We buy for schools, hospitals and town halls across the country, whose corridors are now washed by hand at night. We want an autonomous floor scrubber that washes hard floors, picks the water up again and works without a driver.

1. Supply 3,000 a year under a four-year framework, at no more than €12,000 each.
2. The maker is a sheet-metal and assembly firm. It buys in all moulded work, must pay off its tools within the framework, and has few skilled fitters, so parts must go together without filing or trimming.
3. Scrub a strip at least 400 mm wide at up to 1.2 m/s, with at least 180 N on the brushes as they wear and as the floor rises and falls.
4. Pick up the water behind the whole scrubbed strip, on straight runs and in curves down to 1 m radius.
5. Work three hours on a charge. Lay at least 22 litres between fills and take as much back. A full dirty tank must never send water into the suction fan.
6. Pass doors of 800 mm clear width and turn round in a 1.2 m aisle. Stay under 1.2 m high, so that staff see over it, and under 150 kg empty.
7. Climb ramps of 8% with full water.
8. At full speed on a wet floor, stop before a wheel drops over a stair. Stop on touching a person, and be able to back away. Meet IEC 63327.
9. Caretakers must change brushes, take off the pick-up and empty dirty water into a floor gully without tools. They must also be able to push a dead machine away.
10. Floors are wet with alkaline cleaner, at 5 to 40 °C. Water spilled while filling must stay off the electrics.

---

I start with the loads. I allow 120 kg empty and 29 kg of water, so the robot weighs 149 kg or 1,460 N. An 8% ramp asks for 117 N, and rolling at 2% adds 29 N. Power is the other limit: an estimated 640 W for three hours is 1.92 kWh.

That settles the battery. Lead-acid at about 35 Wh/kg and 80% discharge would weigh 69 kg and bring the machine to 172 kg, over the limit. A 25.6 V, 80 Ah lithium iron phosphate pack holds 2.05 kWh in 17 kg.

**Fitting the brushes between the wheels**

Two driven wheels at the rear and one caster in front steer without a steering motor and turn on the spot. The brushes go between them, where there are 299 mm from the caster's swivel circle to the fronts of the tyres. One disc wide enough for the strip would not fit. Two 230 mm discs do, at 234 mm centres. Set square they would leave a 4 mm stripe, so I skew their line by 17°. The tracks then overlap by 6 mm and the strip is 454 mm wide.

Each wheel has a bought 24 V, 200 W gearmotor with brake and encoder, rated at 14 Nm and 36 Nm peak. On 200 mm wheels the pair pushes 280 N continuously and 720 N at peak, against 146 N on the ramp, or about 250 N with brushes and blades dragging. I could hang the wheel on the gearbox shaft, but then every door sill would hammer the gearbox. The wheel gets its own stainless axle in two 6005 bearings, in a turned aluminium housing. The tyre's middle lies 7 mm outside the outer bearing's middle, so an 800 N knock loads that bearing with about 1.04 kN, well inside its static rating of some 6.5 kN.

**Letting the deck and the squeegee float**

An actuator fixed rigidly to the deck would press hard on a hump and lift off in a hollow. I hang the stainless deck on two parallel links 150 mm long, and let the actuator's upper pin float in 30 mm slots. The deck follows the floor by 15 mm each way. Its weight of about 113 N and two springs press it down. The springs give 107 N at mid-float, 92 N at the bottom and 120 N at the top, so the brushes carry 205 to 233 N. Lifting takes about 250 N of the actuator's 750 N. A brush with 110 N on it, friction of 0.35 and a mean radius of 91 mm needs 3.5 Nm; its motor gives 4.7.

The squeegee is 700 mm wide. It hangs on a rocking arm with its own actuator and slots, and swings 14° each way, just short of the wheels and side covers. At full swing the middle of its blade runs 211 mm behind the axle and 65 mm to the inside of the curve, so it can face its path down to a radius of 211/tan 14° + 65 mm = 0.91 m. Two hand knobs clamp the beam in slots open to the rear; if it catches, it should slip out.

**Water above, current in front**

Battery, actuators, pump and blower fill the bottom of the body, so the tanks stand one behind the other on a shelf at 470 mm. The clean tank holds 29 litres and gives 26.5 above its level sensor. The dirty tank takes 25 up to its own sensor. If that fails, a ball rises and shuts the air pipe to the blower under the shelf. The tank necks stand in a well under the lid. A rubber boot seals each neck, and a hose takes spills down below the chassis.

The battery sits low over the drive axle and slides out at the rear. Boards, motor drives and computer stand on the front of a steel bulkhead, which parts them from tanks, pump and valve. The lidar looks out of a slot between base and body, at about 240 mm over the floor. On the roof it would miss low obstacles. The body therefore stands on a wedge-shaped pedestal, which leaves about 250° of view and carries cables and hoses inside.

Two drop sensors look down through the visor and hit the floor 890 mm ahead of the caster. With 0.1 s to react, 0.94 m/s² of braking is enough, or 140 N at the tyres. The bumper's normally closed strip feeds the forward limit of both motor drives, so they brake but can still reverse. The stop button drops the power relays and takes the torque off the drives.

**What 3,000 a year pays for**

The frame is laser-cut and bent steel of 3 to 6 mm, in two weldments joined by eight M6 screws. A tube frame would need a bracket for every board and hose. In sheet, the laser cuts the nut holes and the bridges for cable ties in the same pass. The deck is stainless, as it lives in cleaner.

The covers are injection-moulded ABS, 3.5 mm thick. Thermoforming has cheaper tools, but each cover would need trimming and glued-on lugs, and their scatter would reach the maker as fitting work. The main covers' screws clamp steel sleeves in oversize eyes, so weld error and heat need no filing.

The price decides the tanks. Blow-moulding tools cost far more than rotomoulding tools, so I rotomould them in 6 mm HDPE. They scatter by about 1%, so they get 6 mm of room and foam pads. The squeegee beam is die-cast, since it joins suction chamber, hose stub and screw bosses in one piece. Bumper, splash skirt and well seal are pressed rubber, blades and foams are cut from sheet, and axles, housings and brush hubs are turned. Motors, actuators, blower, pump, sensors and hinges are bought. The brush motors are plain DC units without encoders, again for the price.

**Putting it together, and taking it apart**

The squeegee arm, wheel drives, caster and deck go onto the lower weldment from below, and the wheels from the sides. Lidar, pump and valve follow, then the upper frame with its blower. Boards, cameras and harnesses are fitted while the frame is open. The tanks drop in from above and a steel bar shuts them in. Then come the body covers, battery, collar, lid and nose, and last the brushes, side covers and squeegee. Harnesses and hoses have slack at both lifts.

For daily care the side covers lift out of their rubber grommets, the brushes pull off magnets, and the squeegee comes off once its hose is pulled off and its two knobs are loosened. The drain hose unclips and reaches the floor. Its stowed mouth, at 882 mm, is above the float's shut-off level, so it can be opened with the tank full. A lever behind each gearbox frees the wheel.

**Against the buyer's list**

- Price: not costed; the parts list has to be priced against €12,000 before release. Rotomoulded tanks, plain brush motors and the sheet frame serve it.
- 3,000 a year, with the tools paid off in four years: not costed; tool quotes have to be spread over 12,000 machines.
- No filing or trimming: provided for by floating eyes and pads; to be tested on the first builds.
- Strip and speed: met, 454 mm against 400; 115 rpm gives 1.2 m/s.
- Brush force: met by calculation, 205 N at the lowest point against 180, as long as bristle wear and hollows together stay within 15 mm. The bristles are 28 mm long, but the splash skirt touches the floor after 10 mm of wear, so a wear limit below that has to be fixed before release.
- Pick-up: the width and swing cover the strip down to 0.91 m radius; dryness to be tested. Tighter turns would leave water, the price of wheels so close to the blade. People could slip on it, so the control must shut the water valve ahead of such a turn, lift the brushes and run straight on until the blade has passed the last wet floor. This leaves an unwashed patch at each tight turn, and drips from the lifted brushes have to be tested.
- Three hours: to be tested with a new pack, missed with a worn one. A new pack at room temperature gives 3.2 hours at the estimated 640 W. A worn or cold pack that gives less than 94% of its capacity falls short. Before release it must become a 100 Ah pack, which at 80% of its capacity still gives 2.05 kWh, or 3.2 hours if the 640 W holds; the draw, and what a worn pack gives at 5 °C, must be measured first. It costs more, adds about 4 kg and 4 N on the ramp, and its room over the axle has to be worked out.
- Water: met, 26.5 litres out and 25 back against 22. If nearly all of a full load returns, the sensor stops work early.
- Fan kept dry: sensor and float provided; to be tested.
- Door and height: met, 700 and 1,084 mm against 800 and 1,200.
- Aisle: met. The nose sweeps 686 mm and the blade's tip 390, so 1,080 mm in all against 1,200.
- Mass: met by estimate, 120 kg, or 124 kg with the larger pack, against 150.
- Ramp: met on torque, about 250 N of the 280 N rated; grip when wet to be tested.
- Stairs, touch and IEC 63327: to be tested, above all braking on wet tiles. Even the motors' peak of 720 N needs about 150 mm to stop 149 kg from 1.2 m/s, and the bumper stands out only 21 mm. So the control must slow down near people.
- Care without tools and gully: met; about 850 mm of free hose starts 445 mm above the floor.
- Pushing a dead machine: levers provided; to be tested. If it dies at work, brushes and blades stay down and add about 0.35 x 290 N = 100 N to the push.
- Cleaner and temperature: to be tested. Brush hubs, bearing housings and wheel rims are still bare aluminium, which alkali attacks; they must be nickel-plated or become stainless.
- Spilled water: well, boots and drain provided; to be tested.

One more weak spot is that the deck has no gimbal, so only the bristles take up a floor that tilts under it. The force left on each brush there must be measured, and the deck given a tilting joint if it falls short. The larger pack due before release isn't in the model yet: it still has the 80 Ah one.

design.py (build123d, millimetres) builds the pieces and their assembly, and ends with product, the parts list, where each made piece names the folder of its shop programs. Its other words: bodies: what moves as one, the first standing still; joins: how the copies of a body hold; joints: a tree, each at 0 in the pose drawn; stops: copies that meet at the end of a range; loops: pins that close a linkage; rolls: how it runs on the floor; springs: their two ends; order: each copy with the way it comes from, and how far; show: about six seconds of the product at work; along: threaded on before the wire is fixed; slings: cloth or cord fast to two bodies; carries: the load of its use; yearly: how many are made in a year; spec: the ratings, loads, sizes and flows of such a product; drives: what moves each axis; harnesses: wires and cables with their ends, holds and runs, cut to length. Part 1 of 5:

FILE: design.py
"""Autonomous floor scrubber: two driven rear wheels, a front caster, two disc brushes and a trailing squeegee. It runs toward -y; its left is +x."""
import functools
import math

from build123d import *


X, Y, Z = Vector(1, 0, 0), Vector(0, 1, 0), Vector(0, 0, 1)
CUT, KEEP = Mode.SUBTRACT, Mode.INTERSECT
ON = (Align.CENTER, Align.CENTER, Align.MIN)
SIDES = (1, -1)  # left, right

# ---- Covers ----
WALL, SEAM, BOND, LUG = 3.5, 1.6, 0.1, 2.8
SLOPE = 10  # collar and lid rise toward the rear
BELT_Z, TOP_Z = 983, 1009  # top of the silver panels and of the collar, over y = 0
BODY_Z, BAND_Z = 279, 312  # lower edge of the body, and top of its chamfer
FRONT_BOW, REAR_BOW = 950, 2000
# Plans: z over y = 0, tilt, front, half width, rear, y of the widest place, bow of the side, front and rear corner radius
BODY = [(BODY_Z - 9, 0, -394, 276, 237, 0, 4000, 127, 112),
        (BAND_Z, 0, -402, 284, 245, 0, 4000, 135, 120),
        (600, 4.5, -391, 281, 280, 30, 1950, 135, 120),
        (880, 9, -382, 278, 304, 55, 1350, 135, 120),
        (935, 9.6, -380, 276, 298, 55, 1320, 135, 120),
        (BELT_Z, SLOPE, -378, 269, 274, 50, 1350, 135, 120),
        (TOP_Z + 8, SLOPE, -371, 254, 254, 42, 1550, 135, 120)]
FRONT_SEAM = [(-315, 240), (-303, 1000)]  # y, z
REAR_SEAM = [(190, 240), (232, 720), (236, 900), (200, 1090)]
VISOR = [(163, 845, 52), (192, 922, 16)]  # x, z, radius: lower and upper corner of the cut in the front shell
VISOR_END = -232
VISOR_SEAL, VISOR_GAP = (8, 3), 2  # the collar laps over the visor, and squeezes a foam strip into this gap
VISOR_TOP = TOP_Z - WALL - VISOR_GAP
RECESS = [(106, 585, 28), (85, 754, 29)]
RECESS_FLOOR = [(-384, 574), (-355, 658), (-389, 722)]  # y, z: ramp, valley, roof
BAR_Z, BAR = 726, (166, 50)
OBLIQUE_Z, OBLIQUE, PANE = 677, (78, 12), 1.5
GRILLE_Z, GRILLE, GRILLE_PITCH = 620, (17, 6), (5.8, 5.4)
SCOOP_X, SCOOP_LEAN, SCOOP_BLEND = 295, 2.9, 55  # floor of the side scoop over z = 0
SCOOP = [(-400, 852, 5), (-42, 882, 14), (112, 782, 22), (72, 560, 900), (-28, 230, 5), (-400, 230, 5)]
SIDE_WINDOW, SIDE_WINDOW_TILT, SIDE_WINDOW_SIZE = (44, 843), -33, (206, 34)
SIDE_CANT, SIDE_CAMERA = 40, (20, -29)  # the side cameras look outward by this angle; their backs, off the frame and behind the window
SLIT = [(146, 645), (96, 426)]
MOUTH_R, WINDOW_R = 1.5, 2  # blends round the screw wells and the slit, and round the nose's window
FACET, FACET_DEPTH = [(-60, 860), (-60, 906), (116, 938, 45), (165, 884, 45), (148, 786), (60, 786)], 0.6  # y, z: the sunk field round the side window
SHOULDER_PAD, PAD_OUT = [(182, 946, 8), (212, 946, 8), (206, 1010, 8), (176, 1005, 8)], 6
FRAME_X = 225  # outer face of the side frames
FRONT_WELLS = [(-292, 331, 244), (-290, 619, 219), (-286, 907, 196)]  # y, z, x of the frame under the screw
REAR_WELLS = [(186, 410, FRAME_X), (211, 700, FRAME_X), (214, 890, FRAME_X)]
SILL_SCREWS = [(s * x, y) for s in SIDES for x, y in ((75, -372), (205, -338))]
# The covers' screws clamp steel sleeves, round which the mouldings float. Snug eyes and slots locate each cover, and its other eyes are free
FRONT_SLEEVE, REAR_SLEEVE, SILL_SLEEVE, SLEEVE_FLANGE = (4.3, 7, 2 * LUG, 12.5), (4.3, 7, 2 * LUG, 19), (5.3, 8, LUG, 14), 1  # bore, outside, length, flange
SNUG_EYE, FRONT_EYE, LUG_EYE, REAR_EYE, SILL_EYE = 7.4, 10.5, 13, 15, (8.4, 11)
WELL_DS = [sleeve[3] + eye - sleeve[1] for sleeve, eye in ((FRONT_SLEEVE, FRONT_EYE), (REAR_SLEEVE, REAR_EYE))]
CONSOLE_Y, CONSOLE_Z, CONSOLE, SWITCH_X = 278, 904, (330, 142), 128
SCREEN = (176, 106)
CLIP_SEAT = (-175, 276, 810)
HANDLE_X, HANDLE_Y, HANDLE_Z, HANDLE_D, HANDLE_BEND, HANDLE_THREAD = 165, 345, 1000, 20, 50, 18
BASE_Z, BASE_TOP, HAUNCH_Z, NOSE_Z, NOSE_SEAM = 40, 221, 256, 58, -176
REAR_HEM = 295  # the squeegee swings clear behind it
NOSE = [(20, 0, -430, 299, 338, 40, 12000, 100, 60), (190, 0, -413, 293, 335, 40, 12000, 100, 60),
        (BASE_TOP, 0, -386, 279, 328, 40, 12000, 88, 50), (BASE_TOP, 0, -381, 274, 323, 40, 12000, 83, 45)]
SKIRT = [(20, 0, -430, 300, 355, 40, 12000, 100, 60), (140, 0, -418, 296, 349, 40, 12000, 100, 60), (HAUNCH_Z + 4, 0, -406, 286, 335, 40, 12000, 100, 60)]
HAUNCH = [(-500, BASE_TOP), (158, BASE_TOP, 40), (196, 290), (-500, 290)]  # y, z: the side cover sweeps up at the rear
TAIL = [(266, 279, 242, 352, 60), (556, 240, 250, 312, 36)]  # lower rear cover: z, half width, front, rear, corner radius
TAIL_SEAL = (222, 15, 8)  # half length, width, thickness: the cover's top edge squeezes this foam strip, which keeps water off the battery's plugs
BASE_WINDOW_Z, BASE_WINDOW = 170, (464, 31)
FIN = (-380, -362, 10)  # pointer on the nose: front, rear, height
NOSE_BOSSES = [(s * x, y) for s in SIDES for x, y in ((150, -340), (232, -215))]
BUMPER_Z, BUMPER_END, BUMPER_OUT, BEAD, LEAD_HOLE = 75, -262, 21, 15, 12
BUMPER_SEAM = -273
BUMPER_WALL, EDGE_STRIP = 2, (6, 14)
LID_GAP = 6
LID_PAN = [(TOP_Z + LID_GAP, SLOPE, -338, 240, 206, 35, 1200, 120, 120), (1037, 8, -358, 253, 207, 35, 1400, 135, 125)]
LID_DOME = [LID_PAN[1], (1047, 8, -354, 250, 205, 35, 1400, 133, 123), (1064, 8.6, -327, 233, 115, -15, 1450, 126, 104), (1081, 9.5, -292, 214, 20, -70, 1500, 116, 84)]
LID_POSTS = [(s * 150, y, z) for s in SIDES for y, z in ((-200, 1014), (50, 1048))]
GRIP, GRIP_Z = (52, 21, 3.5), 970
FINGER_POCKET, POCKET_TOP, POCKET_DRAFT = [(56, -380), (40, -321, 5)], 982, 3  # x, y: the hollow under the lid's rim, with the grip on its back wall
HINGE_X, BASE_HOLES, LEAF_HOLES, LEAF_GRIP = 100, [(-16, 15), (16, 15)], [(-16, -27), (16, -27)], 2.6
LID_OPEN, WEBBING, CHECK_HOLE, CHECK_TURN = 85, (20, 1.5), (0, -215), -181  # the check straps are taut at this angle

# ---- Frame ----
THIN, SHEET, PLATE, THICK = 2, 3, 4, 6
CHASSIS_Z, FLOOR_Z, SHELF_Z = 208, 286, 470  # top faces
CHASSIS_X, MASK_Y, MASK_FOOT, MASK = 266, -378, 128, (121, 64)
BULKHEAD_Y, REAR_WALL_Y, CROSS_Y = -215, 190, 260  # front faces
HANDLE_ROOT = REAR_WALL_Y + SHEET + THICK
GUARD_Z, GUARD_W, GUARD_END, FRONT_STAY_X, SIDE_STAYS = 66, 30, 118, 138, (-240, 100)
SKIRT_PEGS = [(238, -145, CHASSIS_Z), (240, 35, CHASSIS_Z), (240, 112, CHASSIS_Z), (100, 310, HAUNCH_Z - 13)]
PEG_D, PEG_HOLE, GROMMET_LIP = 8, 12, 2
CLINCH = {4: (5.4, 7.9, 2), 5: (6.4, 8.7, 2), 6: (8.7, 11, 4)}  # self-clinching nuts: hole, body, height
STANDOFF = (3, 4.2, 12)
PEDESTAL = [(1, -262), (55, -262), (226, -60), (226, 300)]
PORTS = [(s * x, z) for s in SIDES for x, z in ((38, 442), (80, 442), (194, 312))]  # x, z: cable ways through the bulkhead
PORT_D, PORT_BORE, RISER, PASSAGE_D = 32, 26, (-82, -188), 24
CAMERA_RAIL = [(-351, 745), (-351, 709), (-326, 662), (-326, 590), (BULKHEAD_Y - THIN / 2, 590), (BULKHEAD_Y - THIN / 2, 626)]

# ---- Running gear ----
AXLE_Y, WHEEL_D, WHEEL_W, DRIVE_X = 229, 200, 50, 180
GUSSETS = (AXLE_Y - 49, AXLE_Y + 49)
BOLT_CIRCLE, SHAFT_D, SLIP = 70, 20, 0.03
BEARING_BORE, BEARING_D, BEARING_W, BEARINGS_AT = 25, 47, 12, (9, 32)  # 6005
AXLE_SEAT, HOUSING_SEAT = BEARING_BORE + 0.01, BEARING_D - 0.02  # k6 and N7
SPIGOT_END = BEARINGS_AT[0] - 0.6  # the gearbox's spigot only centres, and stays off the bearing on the thinnest bracket
HOUSING_D, HOUSING_END, FLANGE_D, FLANGE_T, SHOULDER_D = 57, 52, 84, 6, 42
AXLE_ENDS, AXLE_COLLAR, AXLE_STEP, HUB_END = (-21, 65), 30, 43.5, 66
KEY, KEY_SUNK, KEYWAY_TO, AXLE_KEYS = (18, 6), 3.5, 12.8, (-9, 54.2)  # DIN 6885 A 6 x 6 x 18
SPACER, AXLE_THREAD, LEAD_IN = (BEARING_BORE + 0.2, AXLE_COLLAR, BEARINGS_AT[1] - BEARINGS_AT[0] - BEARING_W), 17, 0.6
END_WASHER = (8.4, 23, 4)  # DIN 6340
SEAL_TRACK = (30, 35, 12.5)  # hardened and ground bearing ring on the wheel's hub
LEVER_AT, LEVER, LEVER_THROW = (-48, -36), (62, 10, 6), 35  # freewheel lever behind each gearbox
CASTER_Y, CASTER_D, CASTER_H, CASTER_TRAIL = -258, 100, 128, 38

# ---- Brush deck and lifts ----
BRUSH_PITCH, BRUSH_Y, BRUSH_D = 234, -25, 230
DECK_SKEW = 17  # the left brush leads, and the two tracks overlap by 6
DECK_Z, DECK, SKIRT_SLEEVE = 65, (BRUSH_PITCH + 242, 242), (5.3, 8, 3, 14)
HUB_Z, HUB_D, SPIGOT_D, HUB_CIRCLE = (32, 44, 54), 90, 40, 64
DOWEL, DOWEL_HOLE, MAGNET = (6, 20), 5.97, (12, 10)
LINK, LINK_W, LINK_WEB, LINK_DROP, LINK_Y, LINK_Z = 150, 60, 18, 20, -165, (122, 172)
DECK_UP = 2 * LINK_DROP  # the deck stands lifted for travel
DECK_TOP = DECK_Z + DECK_UP
TOWER_Y = LINK_Y + math.sqrt(LINK ** 2 - LINK_DROP ** 2)
PIN_D, PIN_HOLE, PIN_PLAY, BUSH_D, CHEEK_X, CLEVIS_X = 8, 8.2, 0.8, 10, 31.6, 10.5
LUG_DROP, LIFT_SHUT, LIFT_NECK = 32, 195, 46
SLOT_ZS, SLOT = (LINK_Z[1] + LINK_DROP + LIFT_SHUT, 357), 30  # the upper pin of each actuator floats in a slot: its foot and its travel
FLOATS = [[0, SLOT], [-SLOT, 0]]  # the deck hangs on the foot of its slots, the squeegee on the top
BRIDGE, BRIDGE_BEND = (66, 30, SLOT + 14), 10  # of flat bar: half span, width, underside over the slot's foot; radius of its middle line
BLADE_SLACK = 10  # at work the squeegee's pin stands so far under the top of its slot: the blade follows the floor 33 up and 16 down
DECK_STROKE = [-DECK_UP - SLOT / 2, 0]  # at work the pin stands in the middle of its slot: the deck follows the floor by 15 each way
BLADE_STROKE = [-36, BLADE_SLACK]  # the arm is a rocker: with the pin at the top of its slot, the blade rises by 55
ARM_Y, ARM_Z = 50, CHASSIS_Z - PLATE - LUG_DROP  # front eye
SWING_Y, GUIDE_Y, SWING = 180, 250, 14  # the swing ends just short of the wheels and side covers
CARRIER_Z = ARM_Z - LINK_WEB - 2.25  # top face
SWING_D, SWING_WASHERS = 10, (2, 1.5)
SPRAY_Y, SPRAY_X, SPRAY_INLET = -63, 150, 100  # on the deck
DECK_COIL, ARM_COIL = (3.5, 25, 25, 127), (3, 22, 26, 114)  # down springs of 5.3 and 4 N/mm: wire, outside, coils, free length inside the hooks
SPRING_X, SPRING_PIN_X, HOOK_GROOVE = 50, 58, 4  # two pull across the deck's links, 162 N each at work and 229 lifted: with its weight, 220 N on the brushes
SPRING_Y = 90  # one pulls the arm's front up: with the squeegee's weight, 70 N on blades and support wheels
HOOK_BRIDGE, HOOK_SLOT = 6, (10, 5)  # each of its hooks goes round a bridge between two slots
GROOVE_D, CLIP_GROOVE = 6, 0.75  # DIN 6799 6

# ---- Squeegee ----
BEAM_Z, BEAM_X, BEAM_WALL = (36, 66), 300, 4
BEAM_PAD, BEAM_END_Z = 7.5, 10  # wall at the straps' screws, and foot of the end walls
BEAM_REAR, BEAM_FRONT = (448, 800), (402, 1550)  # y in the middle, radius
BLADE_T, BLADE_H, BLADE_SLANT, STRAP_T, STRAP_H, STRAP_Z = 3, 63, 6, 1.5, 22, 49
REAR_BLADE, FRONT_BLADE, STRAP = 722, 604, 580  # lengths
REAR_HOLES, FRONT_HOLES, BLADE_NOTCHES = (-260, -130, 0, 130, 260), (-235, -105, 105, 235), range(-240, 241, 80)  # along the blade
NOTCH = (6, 8)
STUB_Y, STUB_D, STUB_TOP, KNOB_X = 425, 32, 96, 55
ROLLER_X, ROLLER_Y, ROLLER_D, ROLLER_H = 290, 384, 44, 23
SUPPORT_X, SUPPORT_Y, SUPPORT_D, SUPPORT_H, SUPPORT_TRAIL, SUPPORT_STEM = 45, 356, 36, 49, 12, 25
LAY_OVER, THIN_NUT = 5, (13, 4)  # the blades bend over by this much before the support wheels land

# ---- Tanks and plumbing ----
MAT, TANK_WALL, TANK_X, TANK_R, TANK_TOP, NECK_TOP = 4, 6, 216, 24, 915, 975
TANK_GAP, TANK_PAD, PAD_Z = 6, (80, 30, 8), 695  # foam pads take up the tanks' scatter of 1%
TANK_Z = SHELF_Z + MAT
TANK_BAR_Y = -22  # the tanks meet here: the clean one holds 29 litres and gives 26.5, and the other takes 25 up to its sensor
CLEAN_TANK, RECOVERY_TANK = (-206, TANK_BAR_Y, 90), (TANK_BAR_Y, 184, 140)  # front, rear, neck diameter
NECK_X, MOUTH_DS = 100, (76.2, 126.9)
GROOVE_X, GROOVE, TUNNEL = 60, 22, (40, 300)
OUTLET, BLOWER, BLOWER_Z = (-114, -122), (138, 30), SHELF_Z - SHEET - 15
INLET_X, INLET_Z, INLET_HOLE, ELBOW_Y, ELBOW_BEND, ELBOW_END = -SWITCH_X, 868, 40, (143, 358), 64, 743
ELBOW_HOLE = 50  # in the console
STANDPIPE, PIPE_WALL, BLOWER_GASKET, EARS_FROM = (BLOWER_Z + 8, 800), 2, (34, 68, 12), 70
OFFSET_BEND, RETURN_SPAN = (22, 95, 40), 50  # step, height and radius of the bend that leads the standpipe in under the left neck
FLOAT_Z, FLOAT_SEAT, FLOAT_FLOOR, BALL_D = 875, 3, 78, 40  # the cage hangs from this height; its seat and its floor lie so far under it
BALL_RISE = FLOAT_FLOOR - FLOAT_SEAT - BALL_D / 2 - math.sqrt((BALL_D / 2) ** 2 - (STUB_D / 2 - PIPE_WALL) ** 2)
EXHAUST, EXHAUST_HOSE = (84, 86), (38, 3, 125, 398)  # pipes and hoses: diameter, wall, lower and upper end
FEED_PIPE, FILTER_PORTS = (22, 2, CHASSIS_Z - 18, TANK_Z + TANK_WALL), 30
WELL, WELL_Z, WELL_DRAFT, WELL_SEAL = (192, -207, 182, 95), TANK_TOP + TANK_GAP + PLATE, 3, 2  # fill well: half width, front, rear and radius of its underside
UPSTAND, BOOT_H, BOOT_BEAD, BOOT_GRIP = (2.6, 7), 17, 6, 3  # a kerb round each neck (foot, height); over it the seal rises as a boot, whose bead is drawn as moulded and stretches by so much a side
SPILL, SPILL_HOSE, SPILL_BORE = (GROOVE_X, -195), (16, 2, 170, WELL_Z), 8.6
PIP_DROP, PIP_HOLE = 8, 5
DRAIN, DRAIN_DROP, DRAIN_BARB, DRAIN_HOLE = (-174, 142), 29, (16, 45), 22
PUMP_AT, VALVE_AT = (-30, -160, FLOOR_Z), (105, -160, FLOOR_Z)
HOSE_D, HOSE_PITCH, HOSE_BAND, CUFF = 30, 6, (604, 620), 12  # the drain hose is plain between the band's two heights
DRAIN_CUFFS = (28, 90)  # on the spigot, and at the free end, whose mouth is stowed above the full tank's level
DRAIN_HOSE = [(DRAIN[0], DRAIN[1] + DRAIN_BARB[1] - 1, TANK_Z - DRAIN_DROP), (-178, 232, 436), (-188, 262, 400), (-198, 259, 352), (-224, 231, 322), (-264, 215, 335), (-286, 207, 385),
              (-281, 206, 455), (-281, 216, 560), (-275, 228, 650), (-238, 273, 722), (CLIP_SEAT[0], 316, CLIP_SEAT[2] - 18)]

# ---- Electrics ----
BATTERY, BATTERY_Y, HOLD_DOWN, STOP_BAR = (310, 200, 160), 212, 32, 26  # it slides out to the rear
BOARD_Y, BOARD_T, BOARD_EDGE = BULKHEAD_Y - 9, 1.6, 5
POWER_BOARD, POWER_Z, CONTROL_BOARD, CONTROL_Z = (240, 120), 356, (190, 90), 525
LINK_PINS = "+24V +24V AUX PWM_L PWM_R PWM_V ARM GND GND GND I_L I_R I_V V_WHEELS UNPLUGGED STOP_A STOP_B GND"  # between the two boards
LEVER_NETS = ("CHAIN", "LEVERS", "COUPLED")  # before, between and behind the two freewheel switches
SERVO_X, SERVO_Z, COMPUTER_Z, LIDAR_Y = 172, 420, 730, -304
SERVO, SERVO_HOLES, COMPUTER_SIZE, COMPUTER_HOLES = (68, 100, 30), (50, 112), (150, 110, 45), (120, 124)
LEVELS = [(-120, 520), (135, 835)]  # y, z on the left side frame
LEVEL_FLOAT, EAR, LEVEL_GUIDE, LEVEL_COIL = 3, 3, (4, 16), (0.5, 6, 6, 16)  # each slides so far either way on two shoulder screws, whose springs press it on its tank with 6.5 N
DROP_AT, DROP_REACH, DROP_PITCH, DROP_SPLAY = (110, 900), 105, 50, 10  # x, z on the bulkhead: the beams pass the visor, and land 890 ahead of the caster and 270 to each side
TAIL_TAB_X, TAIL_SCREWS, CHARGE_UP = 185, (50, 150), 100


# ---- Where things sit ----
def at_x(x):
    """Sketch plane with u = y and v = z."""
    return Plane.YZ.offset(x)


def at_y(y):
    """Sketch plane with u = x and v = z."""
    return Plane.XZ.offset(-y)


def at_z(z, tilt=0.0):
    return Plane((0, 0, z), X, (0, -math.sin(math.radians(tilt)), math.cos(math.radians(tilt))))


def spot(plane, u=0.0, v=0.0, w=0.0):
    return plane.from_local_coords((u, v, w))


def shifted(plane, u=0.0, v=0.0, w=0.0):
    return Plane(spot(plane, u, v, w), plane.x_dir, plane.z_dir)


def circle_of(d, count, start=0):
    return [(d / 2 * math.cos(math.radians(start + 360 * k / count)), d / 2 * math.sin(math.radians(start + 360 * k / count))) for k in range(count)]


def grid(u, v=0.0):
    return [(a * u / 2, b * v / 2) for a in SIDES for b in (SIDES if v else (0,))]


def board_holes(size):
    return [(u * (size[0] / 2 - BOARD_EDGE), v * (size[1] / 2 - BOARD_EDGE)) for u in (-1, 0, 1) for v in SIDES]


def on_rail(leg, z):
    """The front face of one leg of the camera rail, at a height."""
    (y0, z0), (y1, z1) = CAMERA_RAIL[leg:leg + 2]
    return Plane((0, y0 + (y1 - y0) * (z - z0) / (z1 - z0), z), X, (0, z1 - z0, y0 - y1)).offset(THIN / 2)


def on_beam(arc, along, out, z=STRAP_Z):
    """A plane that faces away from a wall of the squeegee beam; out is negative in front of it."""
    way = Y.rotate(Axis.Z, -math.degrees(along / arc[1]))
    return Plane(Vector(0, arc[0] - arc[1], z) + way * (arc[1] + out), Z.cross(way), way * math.copysign(1, out))


TOP = at_z(TOP_Z, SLOPE)
HINGES = [shifted(TOP, s * HINGE_X, 215, 6.5) for s in SIDES]
TOP_WALL, PAN_UNDER = WALL * TOP.z_dir.Z, LID_GAP * TOP.z_dir.Z - 6.5  # square to the slope; the second from the hinge's pin
TAIL_FACE = Plane((0, TAIL[0][3], TAIL[0][0]), -X, (0, TAIL[1][0] - TAIL[0][0], TAIL[0][3] - TAIL[1][3]))
CHARGE = shifted(TAIL_FACE, -TAIL_TAB_X, CHARGE_UP, -WALL)
PANEL = Plane((0, CONSOLE_Y, CONSOLE_Z), -X, Y)
STOP, KEY_SWITCH = shifted(PANEL, -SWITCH_X, 30), shifted(PANEL, -SWITCH_X, -35)
POCKET_BACK = at_z(0, 90 + POCKET_DRAFT)
GRIP_SEAT = Plane(Vector(0, FINGER_POCKET[1][1], POCKET_TOP) + POCKET_BACK.y_dir * (GRIP_Z - POCKET_TOP), X, POCKET_BACK.z_dir).offset(BOND)
# Lugs: a seat whose x points to the wall that the lug grows from, and the size of its eye
SIDE_LUGS = [(Plane((s * x, y, z), -Y, X * s), (wide, LUG_EYE)) for s in SIDES for (y, z, x), wide in zip(FRONT_WELLS, (LUG_EYE, LUG_EYE, SNUG_EYE))]
FRONT_LUGS = [*SIDE_LUGS, *((Plane((x, y, FLOOR_Z - SHEET), -Y, -Z), SILL_EYE) for x, y in SILL_SCREWS)]  # the sill locates the front shell
REAR_LUGS = [(Plane((s * x, y, z), Y, X * s), eye) for s in SIDES for (y, z, x), eye in zip(REAR_WELLS, ((LUG_EYE, LUG_EYE), (SNUG_EYE, SNUG_EYE), (SNUG_EYE, LUG_EYE)))]
PANEL_EYES = [(FRONT_EYE, FRONT_EYE), (SNUG_EYE, SNUG_EYE), (SNUG_EYE, FRONT_EYE), *[(REAR_EYE, REAR_EYE)] * len(REAR_WELLS)]
DRIVES = [Plane((s * DRIVE_X, AXLE_Y, WHEEL_D / 2), -Y, X * s) for s in SIDES]
DECK_AT = Plane((0, BRUSH_Y, 0), X.rotate(Axis.Z, -DECK_SKEW), Z)
BRUSHES = [shifted(DECK_AT, s * BRUSH_PITCH / 2, 0, DECK_UP) for s in SIDES]
SPRAY = shifted(DECK_AT, 0, SPRAY_Y, DECK_TOP)
SPRAY_FEED = spot(SPRAY, SPRAY_INLET, 0, 26)
CASTER = Plane((0, CASTER_Y, CASTER_H))
LINK_WAY = Vector(0, TOWER_Y - LINK_Y, LINK_DROP).normalized()
LINKS = [Plane((0, LINK_Y, z), -X, LINK_WAY.cross(X)) for z in LINK_Z]
ARM = Plane((0, ARM_Y, ARM_Z))
SLOTS = [Plane((0, y, z)) for y, z in zip((TOWER_Y, ARM_Y), SLOT_ZS)]
LIFTS = [SLOTS[0], SLOTS[1].offset(SLOT)]
LIFT_EYES = [Plane((0, TOWER_Y, LINK_Z[1] + LINK_DROP)), ARM]
PIVOTS = [*(link.origin for link in LINKS), *(spot(link, 0, LINK) for link in (*LINKS, ARM))]
PINS = [*((p, CHEEK_X + PLATE) for p in PIVOTS), (LIFT_EYES[1].origin, LINK_W / 2 + 1), *((lift.origin, CLEVIS_X + PLATE) for lift in LIFTS)]  # middle, half grip
SPRING_PINS = [PINS[0], PINS[3]]
DIAGONAL = (PIVOTS[3] - PIVOTS[0]).normalized()
DECK_SPRINGS = [(PIVOTS[0] + X * s * SPRING_X - DIAGONAL * GROOVE_D / 2, PIVOTS[3] + X * s * SPRING_X + DIAGONAL * GROOVE_D / 2) for s in SIDES]  # the hooks bear on the far sides
ARM_SPRING = (Vector(0, SPRING_Y, FLOOR_Z), Vector(0, SPRING_Y, ARM_Z - LINK_WEB))
SUPPORTS = [Plane((s * SUPPORT_X, SUPPORT_Y, LAY_OVER + SUPPORT_H)) for s in SIDES]
SUPPORT_AXLES = [spot(support, 0, SUPPORT_TRAIL, SUPPORT_D / 2 - SUPPORT_H) for support in SUPPORTS]
ROLLERS = [Plane((s * ROLLER_X, ROLLER_Y, BEAM_Z[1])) for s in SIDES]
BOARDS = [(shifted(at_y(BOARD_Y), 0, z), size) for z, size in ((POWER_Z, POWER_BOARD), (CONTROL_Z, CONTROL_BOARD))]
SERVOS = [shifted(at_y(BULKHEAD_Y), s * SERVO_X, SERVO_Z) for s in SIDES]
PACK = Plane((0, BATTERY_Y, FLOOR_Z))
PACK_STRAP, PACK_STOP = shifted(PACK, 0, (BATTERY[1] - HOLD_DOWN) / 2 - 3), shifted(PACK, 0, (BATTERY[1] + STOP_BAR) / 2)
STRAP_HOLES, STOP_HOLES = grid(BATTERY[0] + 28), grid(140)
COMPUTER = shifted(at_y(BULKHEAD_Y), 0, COMPUTER_Z)
LIDAR = Plane((0, LIDAR_Y, FLOOR_Z - SHEET), X, -Z)
RANGER = Plane((0, MASK_Y + PLATE, BASE_WINDOW_Z), -X, Y)
LEVEL_SEATS = [shifted(at_x(FRAME_X), y, z) for y, z in LEVELS]
LEVEL_SENSORS = [seat.offset(LEVEL_FLOAT) for seat in LEVEL_SEATS]
SENSOR_HOLES = [(0, -19), (0, 19)]
LEVEL_GUIDES = [shifted(seat, u, v) for seat in LEVEL_SEATS for u, v in SENSOR_HOLES]
LEVEL_SPRINGS = [(spot(guide, w=LEVEL_FLOAT + EAR), spot(guide, w=LEVEL_GUIDE[1])) for guide in LEVEL_GUIDES]
DROP_MOUNTS = [Plane((s * DROP_AT[0], BULKHEAD_Y, DROP_AT[1]), X.rotate(Axis.Y, -s * DROP_SPLAY), -Y) for s in SIDES]
PITCHED = shifted(at_z(DROP_REACH, DROP_PITCH), 0, 16, THIN / 2)  # a drop sensor on its mount
DROP_SENSORS = [Plane(mount.location * PITCHED.location) for mount in DROP_MOUNTS]
DROP_HOLES, DROP_FEET = grid(38), [(-15, -22), (15, -22)]
FRONT_CAMERA, SPEAKER = on_rail(0, BAR_Z + 1), on_rail(2, GRILLE_Z + 2)
SIDE_VIEW = -Z.rotate(Axis.X, SIDE_WINDOW_TILT)
SIDE_MOUNTS = [Plane((s * FRAME_X, *SIDE_WINDOW), (X * s).cross(SIDE_VIEW), SIDE_VIEW) for s in SIDES]
CANTED = Plane((0, *SIDE_CAMERA), X, Z.rotate(Axis.X, -SIDE_CANT))  # a side camera on its mount
CAMERAS = [on_rail(1, 688), *(Plane(mount.location * CANTED.location) for mount in SIDE_MOUNTS)]
ANGLE_HOLES = [(u, THIN, 8) for u in (-10, 10)]
ROOF = Plane((0, *RECESS_FLOOR[1]), X, (0, RECESS_FLOOR[1][1] - RECESS_FLOOR[2][1], RECESS_FLOOR[2][0] - RECESS_FLOOR[1][0])).offset(-2.5)
OBLIQUE_PANE = shifted(ROOF, 0, (OBLIQUE_Z - ROOF.origin.Z) / ROOF.y_dir.Z, -PANE)
BUFFERS = [(BLOWER[0] + u, BLOWER[1] + v, BLOWER_Z) for u, v in circle_of(152, 3, EARS_FROM)]
FLANGE_HOLES, CAMERA_HOLES, LIDAR_HOLES, RANGER_HOLES = circle_of(BOLT_CIRCLE, 4, 45), grid(45), grid(56, 56), [(-34, 6), (34, 6), (0, -6)]
DOWELS, MAGNETS = circle_of(HUB_CIRCLE, 2), circle_of(HUB_CIRCLE, 2, 90)
SPLASH_HOLES = [*grid(BRUSH_PITCH, DECK[1] - 18), *grid(DECK[0] - 18)]
TANK_NECKS = [(0, sum(CLEAN_TANK[:2]) / 2, CLEAN_TANK[2]), *((x, sum(RECOVERY_TANK[:2]) / 2, RECOVERY_TANK[2]) for x in (-NECK_X, NECK_X))]  # filler, basket, float
MOUTHS = [(Vector(x, y, NECK_TOP), -Z, MOUTH_DS[k > 0]) for k, (x, y, _) in enumerate(TANK_NECKS)]
PIPE_HEAD = Plane((*BLOWER, STANDPIPE[1]), Vector(TANK_NECKS[2][:2]) - Vector(BLOWER), Z)  # its x points to the left neck
RETURN_FOOT = shifted(PIPE_HEAD, OFFSET_BEND[0], 0, OFFSET_BEND[1])
FLOAT = Plane(spot(RETURN_FOOT, RETURN_SPAN, 0, FLOAT_Z - RETURN_FOOT.origin.Z), PIPE_HEAD.x_dir, -Z)
BALL = spot(FLOAT, w=FLOAT_FLOOR - BALL_D / 2)
FILTER, FILTER_HOLES = Plane((OUTLET[0] - FILTER_PORTS / 2, OUTLET[1], CHASSIS_Z - PLATE)), [(0, -30), (0, 30)]
FILTER_OUT = spot(FILTER, -FILTER_PORTS / 2, 0, 12)
CLEAN_PORTS = [MOUTHS[0], (Vector(*OUTLET, TANK_Z), Z, FEED_PIPE[0])]  # place, way in, diameter
RECOVERY_PORTS = [*MOUTHS[1:], (Vector(*BLOWER, TANK_Z), Z, STUB_D), (Vector(INLET_X, RECOVERY_TANK[1], INLET_Z), -Y, INLET_HOLE), (Vector(*DRAIN, TANK_Z), Z, DRAIN_HOLE)]
MAT_OUTLINE = [(-212, -182, 20), (212, -182, 20), (212, 180, 20), (-148, 180, 8), (-148, 116, 20), (-212, 116, 8)]
TAIL_HOLES = [*((spot(TAIL_FACE, s * TAIL_TAB_X, v), 5.5) for s in SIDES for v in TAIL_SCREWS), (spot(CHARGE, w=WALL), 25)]
CUFFS = [Plane((INLET_X, ELBOW_Y[1], ELBOW_END), X, -Z), Plane((0, STUB_Y, STUB_TOP))]
TANK_PADS = [*(Plane((s * (FRAME_X - SHEET), y, PAD_Z), Y, -X * s) for s in SIDES for _, y, _ in TANK_NECKS[:2]),
             *(Plane((s * 145, y, PAD_Z), X, way) for y, way in ((BULKHEAD_Y + SHEET, Y), (REAR_WALL_Y, -Y)) for s in SIDES),
             *(Plane((s * 176, TANK_BAR_Y, TANK_TOP + TANK_GAP), Y, -Z) for s in SIDES)]
CHECK_FEET, CHECK_Z = [(s * HINGE_X, TANK_BAR_Y) for s in SIDES], WELL_Z + WALL + WELL_SEAL
SEAL_OUTLINE = [(s * (WELL[0] - 4), y, WELL[3] - 4) for s, y in ((-1, WELL[1] + 4), (1, WELL[1] + 4), (1, WELL[2] - 4), (-1, WELL[2] - 4))]
SEAL_HOLES = [(9, SPILL), *((5, at) for at in CHECK_FEET)]
PEG_SEATS = [Vector(s * x, y, z) for s in SIDES for x, y, z in SKIRT_PEGS]


def seats(planes, spots, w=0.0, way=1):
    """Where screw heads bear, and which way they face."""
    return [(spot(plane, u, v, w), plane.z_dir * way) for plane in planes for u, v in spots]


SCREW_KINDS = {"Screw M3x6": ("ISO4762", 3, 6), "Screw M4x8": ("ISO7380", 4, 8), "Screw M5x8": ("ISO7380", 5, 8), "Screw M5x10": ("ISO7380", 5, 10),
               "Screw M5x12": ("ISO7380", 5, 12), "Screw M5x16": ("ISO7380", 5, 16), "Screw M6x10": ("ISO7380", 6, 10), "Screw M6x16": ("ISO7380", 6, 16),
               "Screw M6x20": ("ISO4762", 6, 20), "Screw M8x16": ("ISO7380", 8, 16), "Screw M8x20": ("ISO7380", 8, 20), "Tapping screw": ("TAPPING", 4.2, 13),
               "Screw M4x12": ("ISO7380", 4, 12), "Cap screw M5x10": ("ISO4762", 5, 10)}
SCREWS = {  # those on the drives, deck, squeegee, pump, blower, panels and sill go in with thread locker
    "wheel drives": ("Screw M6x20", seats(DRIVES, FLANGE_HOLES, THICK + FLANGE_T)),
    "wheels": ("Screw M8x16", seats(DRIVES, [(0, 0)], HUB_END + END_WASHER[2])),
    "hubs": ("Screw M8x16", seats(BRUSHES, [(0, 0)], HUB_Z[0] - END_WASHER[2], -1)),
    "caster": ("Screw M8x20", seats([CASTER], grid(60, 80), -3, -1)),
    "handle": ("Screw M8x20", seats([at_y(REAR_WALL_Y)], [(s * HANDLE_X, HANDLE_Z) for s in SIDES])),
    "brush motors": ("Screw M6x10", seats(BRUSHES, FLANGE_HOLES, DECK_Z - SHEET, -1)),
    "battery": ("Screw M6x10", seats([PACK_STRAP], STRAP_HOLES, THIN)),
    "battery stop": ("Screw M6x16", seats([PACK_STOP], STOP_HOLES, THICK)),
    "upper frame": ("Screw M6x16", seats([at_z(FLOOR_Z + SHEET)], [(s * 250, y) for s in SIDES for y in (-141, -78, -10, 113)])),
    "splash skirt": ("Screw M5x10", seats([DECK_AT], SPLASH_HOLES, DECK_TOP + 4)),
    "rear strap": ("Screw M5x12", seats([on_beam(BEAM_REAR, s, BLADE_T + STRAP_T) for s in REAR_HOLES], [(0, 0)])),
    "front strap": ("Screw M5x12", seats([on_beam(BEAM_FRONT, s, -BLADE_T - STRAP_T) for s in FRONT_HOLES], [(0, 0)])),
    "tank bar": ("Screw M5x10", [(Vector(s * FRAME_X, TANK_BAR_Y + v, WELL_Z + 23), X * s) for s in SIDES for v in (-24, 24)]),
    "lid leaves": ("Screw M5x10", seats(HINGES, LEAF_HOLES, PAN_UNDER - LEAF_GRIP, -1)),
    "checks above": ("Screw M5x10", seats(HINGES, [CHECK_HOLE], PAN_UNDER - WEBBING[1] - 1, -1)),
    "checks below": ("Screw M5x16", seats([at_z(CHECK_Z)], CHECK_FEET, WEBBING[1] + 1)),
    "hose clip": ("Screw M5x16", [(Vector(CLIP_SEAT) - Y * WALL, -Y)]),
    "blower": ("Screw M5x8", [(Vector(p) - Z * 3, -Z) for p in BUFFERS]),
    "panels": ("Screw M4x12", [(Vector(s * (x + 2 * LUG + SLEEVE_FLANGE), y, z), X * s) for s in SIDES for y, z, x in FRONT_WELLS + REAR_WELLS]),
    "sill": ("Cap screw M5x10", seats([at_z(FLOOR_Z - SHEET - LUG)], SILL_SCREWS, -SLEEVE_FLANGE, -1)),
    "tail": ("Screw M5x10", seats([TAIL_FACE], [(s * TAIL_TAB_X, v) for s in SIDES for v in TAIL_SCREWS])),
    "collar": ("Screw M5x10", seats([TOP], [(-120, -246), (0, -246), (120, -246)])),
    "hinges": ("Screw M5x16", seats(HINGES, BASE_HOLES, -1.5)),
    "spray bar": ("Screw M4x8", seats([SPRAY], [(s * 62, -14) for s in SIDES], 3)),
    "filter": ("Screw M4x8", seats([FILTER], FILTER_HOLES, -3, -1)),
    "pump": ("Screw M4x8", seats([Plane(PUMP_AT)], grid(50, 72), 3)),
    "valve": ("Screw M4x8", seats([Plane(VALVE_AT)], [(0, -24), (0, 24)], 3)),
    "servos": ("Screw M4x8", seats(SERVOS, grid(*SERVO_HOLES), 3)),
    "computer": ("Screw M4x8", seats([COMPUTER], grid(*COMPUTER_HOLES), 3)),
    "camera rail": ("Screw M4x8", seats([at_y(BULKHEAD_Y - THIN)], [(s * 58, 612) for s in SIDES])),
    "camera angles": ("Screw M3x6", [(spot(mount, *at), mount.y_dir) for mount in SIDE_MOUNTS for at in ANGLE_HOLES]),
    "lidar": ("Screw M4x8", seats([LIDAR], LIDAR_HOLES, -SHEET, -1)),
    "ranger": ("Screw M4x8", seats([RANGER], RANGER_HOLES, -PLATE, -1)),
    "front sensors": ("Screw M3x6", seats([FRONT_CAMERA, CAMERAS[0], SPEAKER], CAMERA_HOLES, -THIN, -1)),
    "side cameras": ("Screw M3x6", seats(CAMERAS[1:], CAMERA_HOLES, -THIN, -1)),
    "drop brackets": ("Screw M4x8", seats(DROP_MOUNTS, DROP_FEET, THIN)),
    "drop sensors": ("Screw M3x6", seats(DROP_SENSORS, DROP_HOLES, EAR)),
    "nose": ("Tapping screw", seats([at_z(CHASSIS_Z - PLATE)], NOSE_BOSSES, 0, -1)),
    "lid": ("Tapping screw", [(Vector(post) - Z * 3, -Z) for post in LID_POSTS]),
    "boards": ("Screw M3x6", [seat for plane, size in BOARDS for seat in seats([plane], board_holes(size), BOARD_T)]),
}
CLINCHED = {  # screws that end in clinch nuts: from head to nut, and the sheets that share the nuts
    "battery": (THIN + SHEET, "Floor plate-1"), "upper frame": (2 * SHEET, "Floor plate-1"), "sill": (SLEEVE_FLANGE + LUG + SHEET, "Floor plate-1"), "tail": (WALL + SHEET, "Floor plate-1"),
    "pump": (3 + SHEET, "Floor plate-1"), "valve": (3 + SHEET, "Floor plate-1"), "splash skirt": (4 + SHEET, "Deck plate-1"), "spray bar": (3 + SHEET, "Deck plate-1"),
    "servos": (3 + SHEET, "Bulkhead-1"), "computer": (3 + SHEET, "Bulkhead-1"), "camera rail": (THIN + SHEET, "Bulkhead-1"), "drop brackets": (THIN + SHEET, "Bulkhead-1"), "collar": (TOP_WALL + SHEET, "Bulkhead-1"),
    "panels": (SLEEVE_FLANGE + 2 * LUG + SHEET, "Bulkhead-1", "Left frame-1", "Bulkhead-1", "Right frame-1"), "hinges": (5 + TOP_WALL + SHEET, "Rear wall-1"),
    "battery stop": (THICK + SHEET, "Floor plate-1"), "tank bar": (SHEET + PLATE, "Tank bar-1"), "checks below": (1 + WEBBING[1] + WELL_SEAL + WALL + PLATE, "Tank bar-1"),
    "lid leaves": (LEAF_GRIP + TOP_WALL + THIN, "Hinge plate-1", "Hinge plate-2"), "checks above": (1 + WEBBING[1] + TOP_WALL + THIN, "Hinge plate-1", "Hinge plate-2"),
}
NUTS = [*((SCREW_KINDS[SCREWS[group][0]][1], sheets[k * len(sheets) // len(SCREWS[group][1])], at - way * grip, -way)
          for group, (grip, *sheets) in CLINCHED.items() for k, (at, way) in enumerate(SCREWS[group][1])),
        *((5, "Shelf-1", Vector(x, y, SHELF_Z), Z) for x, y, _ in BUFFERS)]  # thread, sheet, seat, way out

# Cable ties: the copy whose bridge they go round, the place on its face, the face's normal, the way of the bundle and its diameter
TIES = {
    **{name: ("Shelf-1", (x, y, SHELF_Z - SHEET), -Z, Y, d) for name, x, y, d in (
        ("battery rear", -33, 130, 16), ("battery middle", -33, -50, 16), ("battery front", -33, -140, 16), ("left brush", 80, -140, 6), ("right brush", -58, -140, 6), ("blower", 50, -120, 6), ("water", 26, -165, 4.5),
        ("lifts rear", -84, 165, 4.5), ("lifts middle", -84, 0, 5), ("lifts front", -84, -150, 6.5))},
    **{name: ("Bulkhead-1", (x, BULKHEAD_Y, z), -Y, along, d) for name, x, z, along, d in (
        ("left camera bulkhead", 165, 805, (2, 0, 1), 4), ("right camera bulkhead", -165, 805, (-2, 0, 1), 4), ("screen bulkhead", 165, 760, (3, 0, 1), 4), ("lidar", 132, 640, Z, 5.5),
        ("console bulkhead", -160, 660, (-1, 0, 1), 5.5), ("console drop", -120, 490, Z, 5.5), ("levels bulkhead", 155, 540, X, 4),
        ("left lever", 129, 400, Z, 4.2), ("right lever", -129, 400, Z, 4.2), ("drop left", 60, 845, X, 3), ("drop right", -100, 800, Z, 4), ("drop foot", -95, 630, Z, 4))},
    **{name: ("Left frame-1", (FRAME_X, y, z), X, along, 4) for name, y, z, along in (
        ("left camera", -75, 895, (0, 4, 3)), ("left camera front", -165, 840, (0, 3, 1)), ("screen rear", 145, 800, Y), ("screen middle", -10, 792, Y), ("screen front", -165, 785, Y),
        ("levels web", -10, 640, Z), ("levels front", -175, 555, Y))},
    **{name: ("Right frame-1", (-FRAME_X, y, z), -X, along, d) for name, y, z, along, d in (
        ("right camera", 50, 795, (0, -5, 1), 4), ("right camera front", -165, 830, Y, 4), ("console rear", 145, 772, (0, 3, 1), 5.5), ("console middle", -10, 730, (0, 5, 1), 5.5),
        ("console front", -165, 700, (0, 5, 1), 5.5))},
    **{name: ("Rear wall-1", (x, REAR_WALL_Y + SHEET, z), Y, along, d) for name, x, z, along, d in (
        ("screen wall", 165, 810, (4, 0, -1), 4), ("console top", 50, 905, X, 5.5), ("console across", -66, 850, (2, 0, 3), 5.5), ("console wall", -165, 810, (8, 0, 1), 5.5))},
    **{f"{side} chassis": ("Chassis-1", (s * 177, 130, CHASSIS_Z - PLATE), -Z, (3 * s, -5, 0), 12) for side, s in zip(("left", "right"), SIDES)},
    **{f"{side} floor": ("Floor plate-1", (s * 194, -130, FLOOR_Z), Z, Y, 12) for side, s in zip(("left", "right"), SIDES)},
    "nose flange": ("Chassis-1", (-60, MASK_Y + PLATE, 141), Y, X, 3),
    "nose chassis": ("Chassis-1", (-98, -260, CHASSIS_Z - PLATE), -Z, Y, 4),
    "nose riser": ("Bulkhead-1", (RISER[0], BULKHEAD_Y + SHEET, 360), Y, Z, 4),
}
SHELF_HOLES = [(FEED_PIPE[0] + 10, OUTLET), (BLOWER_GASKET[1] + 10, BLOWER)]
MAT_HOLES = [*SHELF_HOLES, *((12, p[:2]) for p in BUFFERS), *((18, at[:2]) for copy, at, *_ in TIES.values() if copy == "Shelf-1")]

# Sockets of bought units, in their own coordinates: the plug, the middle of the mouth, the way out and the way of the row
SOCKETS = {
    "Battery": {"main": ("SB50", (55, 42, 182), Z, Y), "bus": ("Micro-Fit 2x2", (-84, 45, 182), Z, X), "charge": ("MR60", (105, 45, 172), X, Y)},
    "Servo drive": {"supply": ("XT30", (0, -50, 18), -Y, X), "phases": ("MR60", (-12, -38, 30), Z, X), "feedback": ("Micro-Fit 2x3", (16, -38, 30), Z, X), "bus": ("JST XH 6", (0, 38, 30), Z, X)},
    "Computer": {"supply": ("Micro-Fit 2x2", (62, -55, 25), -Y, X), "speaker": ("JST XH 2", (25, -55, 25), -Y, X), "lidar": ("RJ45", (75, -25, 25), X, Y),
                 **{name: ("USB-A", (s * 75, v, 25), X * s, Y) for name, s, v in (("screen", 1, 5), ("left camera", 1, 35), ("oblique camera", -1, -25), ("front camera", -1, 5), ("right camera", -1, 35))}},
    "Front camera": {"usb": ("USB-C", (-54, 0, 0), -Z, Y)},
    "Depth camera": {"usb": ("USB-C", (-45, 0, 9.5), -X, Z)},
    "Range sensor": {"serial": ("M8 4", (92, 0, 18), Z, X)},
    "Screen": {"usb": ("USB-C", (-40, -30, -22), -Z, X)},
}
MOUTH_SIZES = {"SB50": (36, 16.4, 15), "XT30": (10.6, 5.6, 6), "MR60": (21.5, 8.6, 8), "Micro-Fit 2x2": (7.2, 7.2, 6), "Micro-Fit 2x3": (10.2, 7.2, 6),
               "JST XH 2": (7.6, 6, 5), "JST XH 6": (17.6, 6, 5), "RJ45": (11.9, 8.4, 13), "USB-A": (12.5, 5.1, 12), "USB-C": (8.4, 2.6, 6.5), "M8 4": (8, 8, 7)}  # along the row, across, deep


# ---- Sketches and features that many pieces share ----
def rounded(corners, plane=Plane.XY, grow=0.0):
    """A polygon of (u, v) or (u, v, radius) corners on a plane, grown all round."""
    spots = [Vector(c[0], c[1]) for c in corners]
    hand = math.copysign(1, sum(a.cross(b).Z for a, b in zip(spots, spots[1:] + spots[:1])))
    turns = []
    for k, corner in enumerate(corners):
        a, b = (spots[k] - spots[k - 1]).normalized(), (spots[(k + 1) % len(spots)] - spots[k]).normalized()
        tip = spots[k] + Vector(a.Y + b.Y, -a.X - b.X) * (hand * grow / (1 + a.dot(b)))
        radius = max(corner[2] + grow * hand * math.copysign(1, a.cross(b).Z), 0.5) if corner[2:] and corner[2] else 0
        half = math.acos(max(-1, min(1, a.dot(b)))) / 2
        lead = radius * math.tan(half)
        turns.append((tip - a * lead, tip + (b - a).normalized() * radius * (1 / math.cos(half) - 1), tip + b * lead) if radius else (tip,))
    edges = []
    for turn, after in zip(turns, turns[1:] + turns[:1]):
        edges += [Edge.make_three_point_arc(*turn)] if turn[1:] else []
        edges += [Edge.make_line(turn[-1], after[0])] if (turn[-1] - after[0]).length > 1e-5 else []
    return plane * Face(Wire(edges))


def oblong(u0, u1, v0, v1, radius=0.0, plane=Plane.XY, grow=0.0):
    return rounded([(u0, v0, radius), (u1, v0, radius), (u1, v1, radius), (u0, v1, radius)], plane, grow)


def stadium(u, v, size, plane=Plane.XY, grow=0.0, angle=0.0):
    return plane * (Pos(u, v) * Rot(0, 0, angle) * oblong(-size[0] / 2, size[0] / 2, -size[1] / 2, size[1] / 2, min(size) / 2, grow=grow))


def disc(u, v, d, plane=Plane.XY):
    return plane * (Pos(u, v) * Face(Wire.make_circle(d / 2)))


def both_sides(half):
    """The corners of an outline that is symmetric about u = 0."""
    return [*half, *((-c[0], *c[1:]) for c in reversed(half) if c[0])]


def prism(face, way):
    return Solid.extrude(face, way)


def block(x0, x1, y0, y1, z0, z1):
    return Solid.make_box(abs(x1 - x0), abs(y1 - y0), abs(z1 - z0), Plane((min(x0, x1), min(y0, y1), min(z0, z1))))


def rod(at, way, d, length, draft=0.0):
    """A cylinder from a point along a direction; with draft it widens on its way."""
    plane = Plane(Vector(at), z_dir=way)
    if draft:
        return Solid.make_cone(d / 2, d / 2 + length * math.tan(math.radians(draft)), length, plane)
    return Solid.make_cylinder(d / 2, length, plane)


def mirrored(part):
    with BuildPart() as other:
        add(part.mirror(Plane.YZ))
    return other.part

def turned(profile):
    """A solid of revolution about z from (radius, z) corners."""
    return Solid.revolve(rounded(profile, Plane.XZ), 360, Axis.Z)


def ring(bore, d, z0, z1):
    return turned([(bore / 2, z0), (d / 2, z0), (d / 2, z1), (bore / 2, z1)])


def lofted(faces, ruled=False):
    return Solid.make_loft([face.outer_wire() for face in faces], ruled)


def stacked(faces, creases):
    """One solid of several lofts, which meet at the faces named."""
    sides = [f for a, b in zip(creases, creases[1:]) for f in lofted(faces[a:b + 1], b - a == 1).faces()[:-2]]
    return Solid(Shell([faces[0], *sides, faces[-1]]))


def strip(line, t, plane, radius=0):
    """The section of a bent sheet, from the corners of its middle line."""
    spots, radius = [Vector(p) for p in line], radius or (t if t < SHEET else math.ceil(1.25 * t))
    ways = [(b - a).normalized() for a, b in zip(spots, spots[1:])]
    sides = []
    for s in SIDES:
        side = []
        for p, a, b in zip(spots, ways[:1] + ways, ways + ways[-1:]):
            corner, turn = p + Z.cross(a + b) * (s * t / 2 / (1 + a.dot(b))), a.cross(b).Z * s
            side.append((corner.X, corner.Y, 0 if abs(turn) < 1e-9 else radius + t * (turn < 0)))
        sides += side[::s]
    return rounded(sides, plane)


def bores(d, *groups, depth=14):
    """Holes under the screws of these groups."""
    return [rod(at + way, -way, d, depth + 1) for group in groups for at, way in SCREWS[group][1]]


def nut_holes(copy):
    return [rod(at + way, -way, CLINCH[d][0], PLATE + 2) for d, on, at, way in NUTS if on == copy]


def sockets(unit):
    """The hollows of a unit's sockets, each round its contact carrier."""
    mouths = [(Plane(at, row, out), *MOUTH_SIZES[by]) for by, at, out, row in SOCKETS[unit].values()]
    return [mouth.location * (prism(oblong(-w / 2, w / 2, -h / 2, h / 2, 1, at_z(-depth)), Z * (depth + 1)) - block(-w / 3, w / 3, -h / 6, h / 6, -depth, -0.5)) for mouth, w, h, depth in mouths]


def tie_slots(copy):
    """Two slots for each cable tie, with a bridge between them."""
    faces = [Plane(Vector(at) + normal, along, normal) for on, at, normal, along, _ in TIES.values() if on == copy]
    return [prism(stadium(0, s * 4.4, (9, 4.4), face), -face.z_dir * (PLATE + 2)) for face in faces for s in SIDES]


def passages(plane, spray_d):
    """The ways through chassis and floor plate for the nose's cable, the spray hose, the exhaust and the well's drain."""
    ways = ((*RISER, PASSAGE_D), (SPRAY_FEED.X, SPRAY_FEED.Y, spray_d), (*EXHAUST, EXHAUST_HOSE[0] + 3), (*SPILL, SPILL_HOSE[0] + 3))
    return [prism(disc(*way, plane), Z * PLATE) for way in ways]


def hook_holes(at):
    """A spring's hook goes round the bridge between these."""
    return [prism(stadium(s * (HOOK_BRIDGE + HOOK_SLOT[0]) / 2, 0, HOOK_SLOT, Plane(at - Z * PLATE)), Z * 2 * PLATE) for s in SIDES]


# ---- Outer bodies, from which the covers are cut ----
def plan(row, inset=0.0):
    """Four bowed sides with round corners."""
    z, tilt, front, half, rear, widest, bow, nose, tail = row
    sides = [(Vector(0, front + FRONT_BOW), FRONT_BOW), (Vector(half - bow, widest), bow), (Vector(0, rear - REAR_BOW), REAR_BOW), (Vector(bow - half, widest), bow)]
    corners = []
    for (a, ra), (b, rb), r in zip(sides, sides[1:] + sides[:1], (nose, tail, tail, nose)):
        span, way = (b - a).length, (b - a).normalized()
        along = ((ra - r) ** 2 - (rb - r) ** 2 + span ** 2) / (2 * span)
        centre = min((a + way * along + Z.cross(way) * s * math.sqrt((ra - r) ** 2 - along ** 2) for s in SIDES), key=lambda p: p.length)
        u, v = (centre - a).normalized(), (centre - b).normalized()
        corners.append([centre + w * (r - inset) for w in (u, (u + v).normalized(), v)])
    edges = []
    for k, (centre, radius) in enumerate(sides):
        start, end = corners[k - 1][2], corners[k][0]
        edges += [Edge.make_three_point_arc(start, centre + ((start + end) / 2 - centre).normalized() * (radius - inset), end), Edge.make_three_point_arc(*corners[k])]
    return at_z(z, tilt) * Face(Wire(edges))


def mix(low, high, share):
    return [a + (b - a) * share for a, b in zip(low, high)]


def above(z, tilt=SLOPE):
    return prism(oblong(-600, 600, -700, 700, plane=at_z(z, tilt)), Z * 400)


@functools.cache
def hull(inset=0.0):
    """The upper body: chamfer, flank, shoulder and collar."""
    return stacked([plan(row, inset) for row in BODY], (0, 1, 3, 5, 6))


def scoop(inset):
    """The hollow in the flank: a leaning floor that sweeps up into the shoulder."""
    lean, radius = math.radians(SCOOP_LEAN), SCOOP_BLEND + inset
    floor = Plane((SCOOP_X, 0, 0), Y, (math.cos(lean), 0, math.sin(lean)))
    centre = SCOOP_BLEND * math.cos(math.radians(25)), SCOOP_BLEND * math.sin(math.radians(25))
    first = math.acos((centre[0] + inset) / radius)
    turns = [first + (math.radians(80) - first) * k / 3 for k in range(4)]
    return lofted([rounded(SCOOP, floor.offset(centre[0] - radius * math.cos(t)), radius * math.sin(t) - centre[1]) for t in turns])


@functools.cache
def flank_skin(inset=0.0):
    return (hull(inset) & block(150 - inset, 400, -500, 400, 200, 1200)) - scoop(inset)


def shoulder_pad(inset=0.0):
    """The raised pad at the rear of the shoulder."""
    return lofted([rounded(SHOULDER_PAD, at_x(x), grow - inset) for x, grow in ((235, 2), (295, -2))], True) & hull(inset - PAD_OUT)


def recess_outline(grow, y=-420):
    return rounded(both_sides(RECESS), at_y(y), grow)


def recess_pocket(inset):
    """The pocket under the camera bar."""
    walls = lofted([recess_outline(inset + 1, -392), recess_outline(inset - 7, -345)], True)
    floor = prism(rounded([(-420, RECESS_FLOOR[0][1]), RECESS_FLOOR[0], (*RECESS_FLOOR[1], 12), RECESS_FLOOR[2], (-420, RECESS_FLOOR[2][1])], at_x(-150), inset), X * 300)
    pod = lofted([stadium(0, BAR_Z, BAR, at_y(-395), 1 - inset), stadium(0, BAR_Z, BAR, at_y(-355), 12 - inset)], True)
    return (walls & floor) - pod


def ahead_of_seam(gap):
    return prism(rounded([(-500, FRONT_SEAM[0][1]), *((y + gap, z) for y, z in FRONT_SEAM), (-500, FRONT_SEAM[1][1])], at_x(-400)), X * 800)


def behind_seam(gap):
    bends = [(y + gap, z, 400 * (0 < k < len(REAR_SEAM) - 1)) for k, (y, z) in enumerate(REAR_SEAM)]
    return prism(rounded([(500, REAR_SEAM[0][1]), *bends, (500, REAR_SEAM[-1][1])], at_x(-400)), X * 800)


def visor_cut(grow):
    return prism(rounded(both_sides([*VISOR, (300, VISOR[1][1] + 45), (300, 1100)]), at_y(-450), grow), Y * (450 + VISOR_END))


def side_window_cut(grow, draft=0.0):
    return lofted([stadium(*SIDE_WINDOW, SIDE_WINDOW_SIZE, at_x(x), grow - (x - 248) * math.tan(math.radians(draft)), SIDE_WINDOW_TILT) for x in (200, 320)], True)


@functools.cache
def rear_skin(inset=0.0):
    """The back of the body, with flat seats for the console and the hose clip."""
    (w, h), (x, y, z) = CONSOLE, CLIP_SEAT
    console = lofted([oblong(-w / 2, w / 2, -h / 2, h / 2, 16, PANEL.offset(out - inset), grow + 0.8 * inset) for out, grow in ((0, 0), (36, 9))], True)
    return hull(inset) - console - rod((x, y - inset, z), Y, 20 + 1.7 * inset, 40, 12)


def rear_opening():
    """The rear panel is open behind the lower rear cover, and on the right for the drain hose."""
    return prism(rounded([(300, 200), (300, FLOOR_Z + 2), (212, FLOOR_Z + 2), (212, 540, 20), (-212, 540, 20), (-212, 385, 6), (-300, 385), (-300, 200)], at_y(150)), Y * 250)


@functools.cache
def nose_skin(inset=0.0):
    """A leaning wall and a chamfer, whose two edges are rounded."""
    foot, brow, crest, top = NOSE
    faces = [plan(foot, inset)]
    for start, corner, end, down, side in ((mix(brow, foot, 0.02), brow, mix(brow, crest, 0.1), 0.4, 1), (mix(crest, brow, 0.13), crest, top, 1, 0.55)):
        faces += [plan((row[0] - down * inset, *row[1:]), side * inset) for row in (start, mix(mix(start, end, 0.5), corner, 0.42), end)]
    return stacked(faces, (0, 1, 3, 4, 6))


def base_window_cut(grow):
    return lofted([stadium(0, BASE_WINDOW_Z, BASE_WINDOW, at_y(y), grow + draft) for y, draft in ((-470, 1.6), (-360, -0.4))], True)


@functools.cache
def skirt_skin(inset=0.0):
    """The base behind the nose: a chamfered top that sweeps up into a haunch."""
    sweep_up = lofted([rounded(HAUNCH, at_x(x - 0.6 * inset), grow + inset) for x, grow in ((-60, 0), (277, 0), (307, 62))], True)
    return (lofted([plan(row, inset) for row in SKIRT]) & block(-40 - inset, 400, NOSE_SEAM - 50 - inset, 400, 0, HAUNCH_Z - inset)) - sweep_up


def skirt_hem(grow):
    """All below the side cover's lower edge, which steps up at the rear over the squeegee, its carrier and the freewheel levers."""
    hem = prism(rounded([(-300, -20), (450, -20), (450, BEAM_Z[1] + 18), (REAR_HEM + 3, BEAM_Z[1] + 18, 6), (REAR_HEM, BASE_Z), (NOSE_SEAM + 22, BASE_Z, 6), (NOSE_SEAM - 2, NOSE_Z + 2), (-300, NOSE_Z + 2)], at_x(-100), grow), X * 500)
    return hem + prism(rounded([(-90, 0), (200, 0), (178, 130, 20), (-90, 130)], at_y(280), grow), Y * 160)


def pedestal_room():
    return prism(rounded(both_sides([(*p, 8) for p in PEDESTAL[1:-1]] + [(PEDESTAL[-1][0], PEDESTAL[-1][1] + 2, 4)]), at_z(CHASSIS_Z), 3.5), Z * 90)


def tail_skin(inset=0.0):
    """Its rear face is flat, and leans forward."""
    (z0, *low), (z1, *high) = TAIL
    faces = []
    for z in (z0 - inset, z1 - inset):
        half, front, rear, radius = mix(low, high, (z - z0) / (z1 - z0))
        faces.append(rounded(both_sides([(half - 15, front, 8), (half, front + 18, 12), (half, rear, radius)]), at_z(z), -inset / TAIL_FACE.z_dir.Y))
    return lofted(faces, True)


def tail_trim(grow):
    """The lower rear cover is open toward the body."""
    return lofted([plan((z, 0, *BODY[2][2:]), inset - grow) for z, inset in ((250, -1.5), (570, 2))])


def lid_pan_skin(inset=0.0):
    """It runs on past the rim, where it is cut off."""
    low, high = LID_PAN
    rows = [mix(low, high, share) for share in (-0.2, 1.3)]
    return lofted([plan(row, 1.1 * inset) for row in rows], True) & above(low[0] + max(inset, 0))


def lid_dome_skin(inset=0.0):
    sunk = ((1, 1), (0.85, 1), (0.95, 0.3), (0.95, 0.2))
    return stacked([plan((row[0] - down * inset, *row[1:]), side * inset) for row, (down, side) in zip(LID_DOME, sunk)], (0, 1, 3))


def cover_lug(seat):
    """A drafted lug under a screw, run into the wall."""
    blade = prism(rounded([(80, -20), (-13, -12, 8), (-13, 12, 8), (80, 20)], seat.offset(-2)), seat.z_dir * (LUG + 4))
    side = Plane(spot(seat, 0, 30), seat.x_dir, -seat.y_dir)
    return blade & prism(rounded([(81, -0.66), (-14, 0.24), (-14, LUG - 0.22), (81, LUG + 0.68)], side), -seat.y_dir * 60) & hull(WALL / 3)


def lug_eyes(lugs, reach=LUG + 1):
    return [prism(stadium(0, 0, eye, seat), seat.z_dir * reach) for seat, eye in lugs]
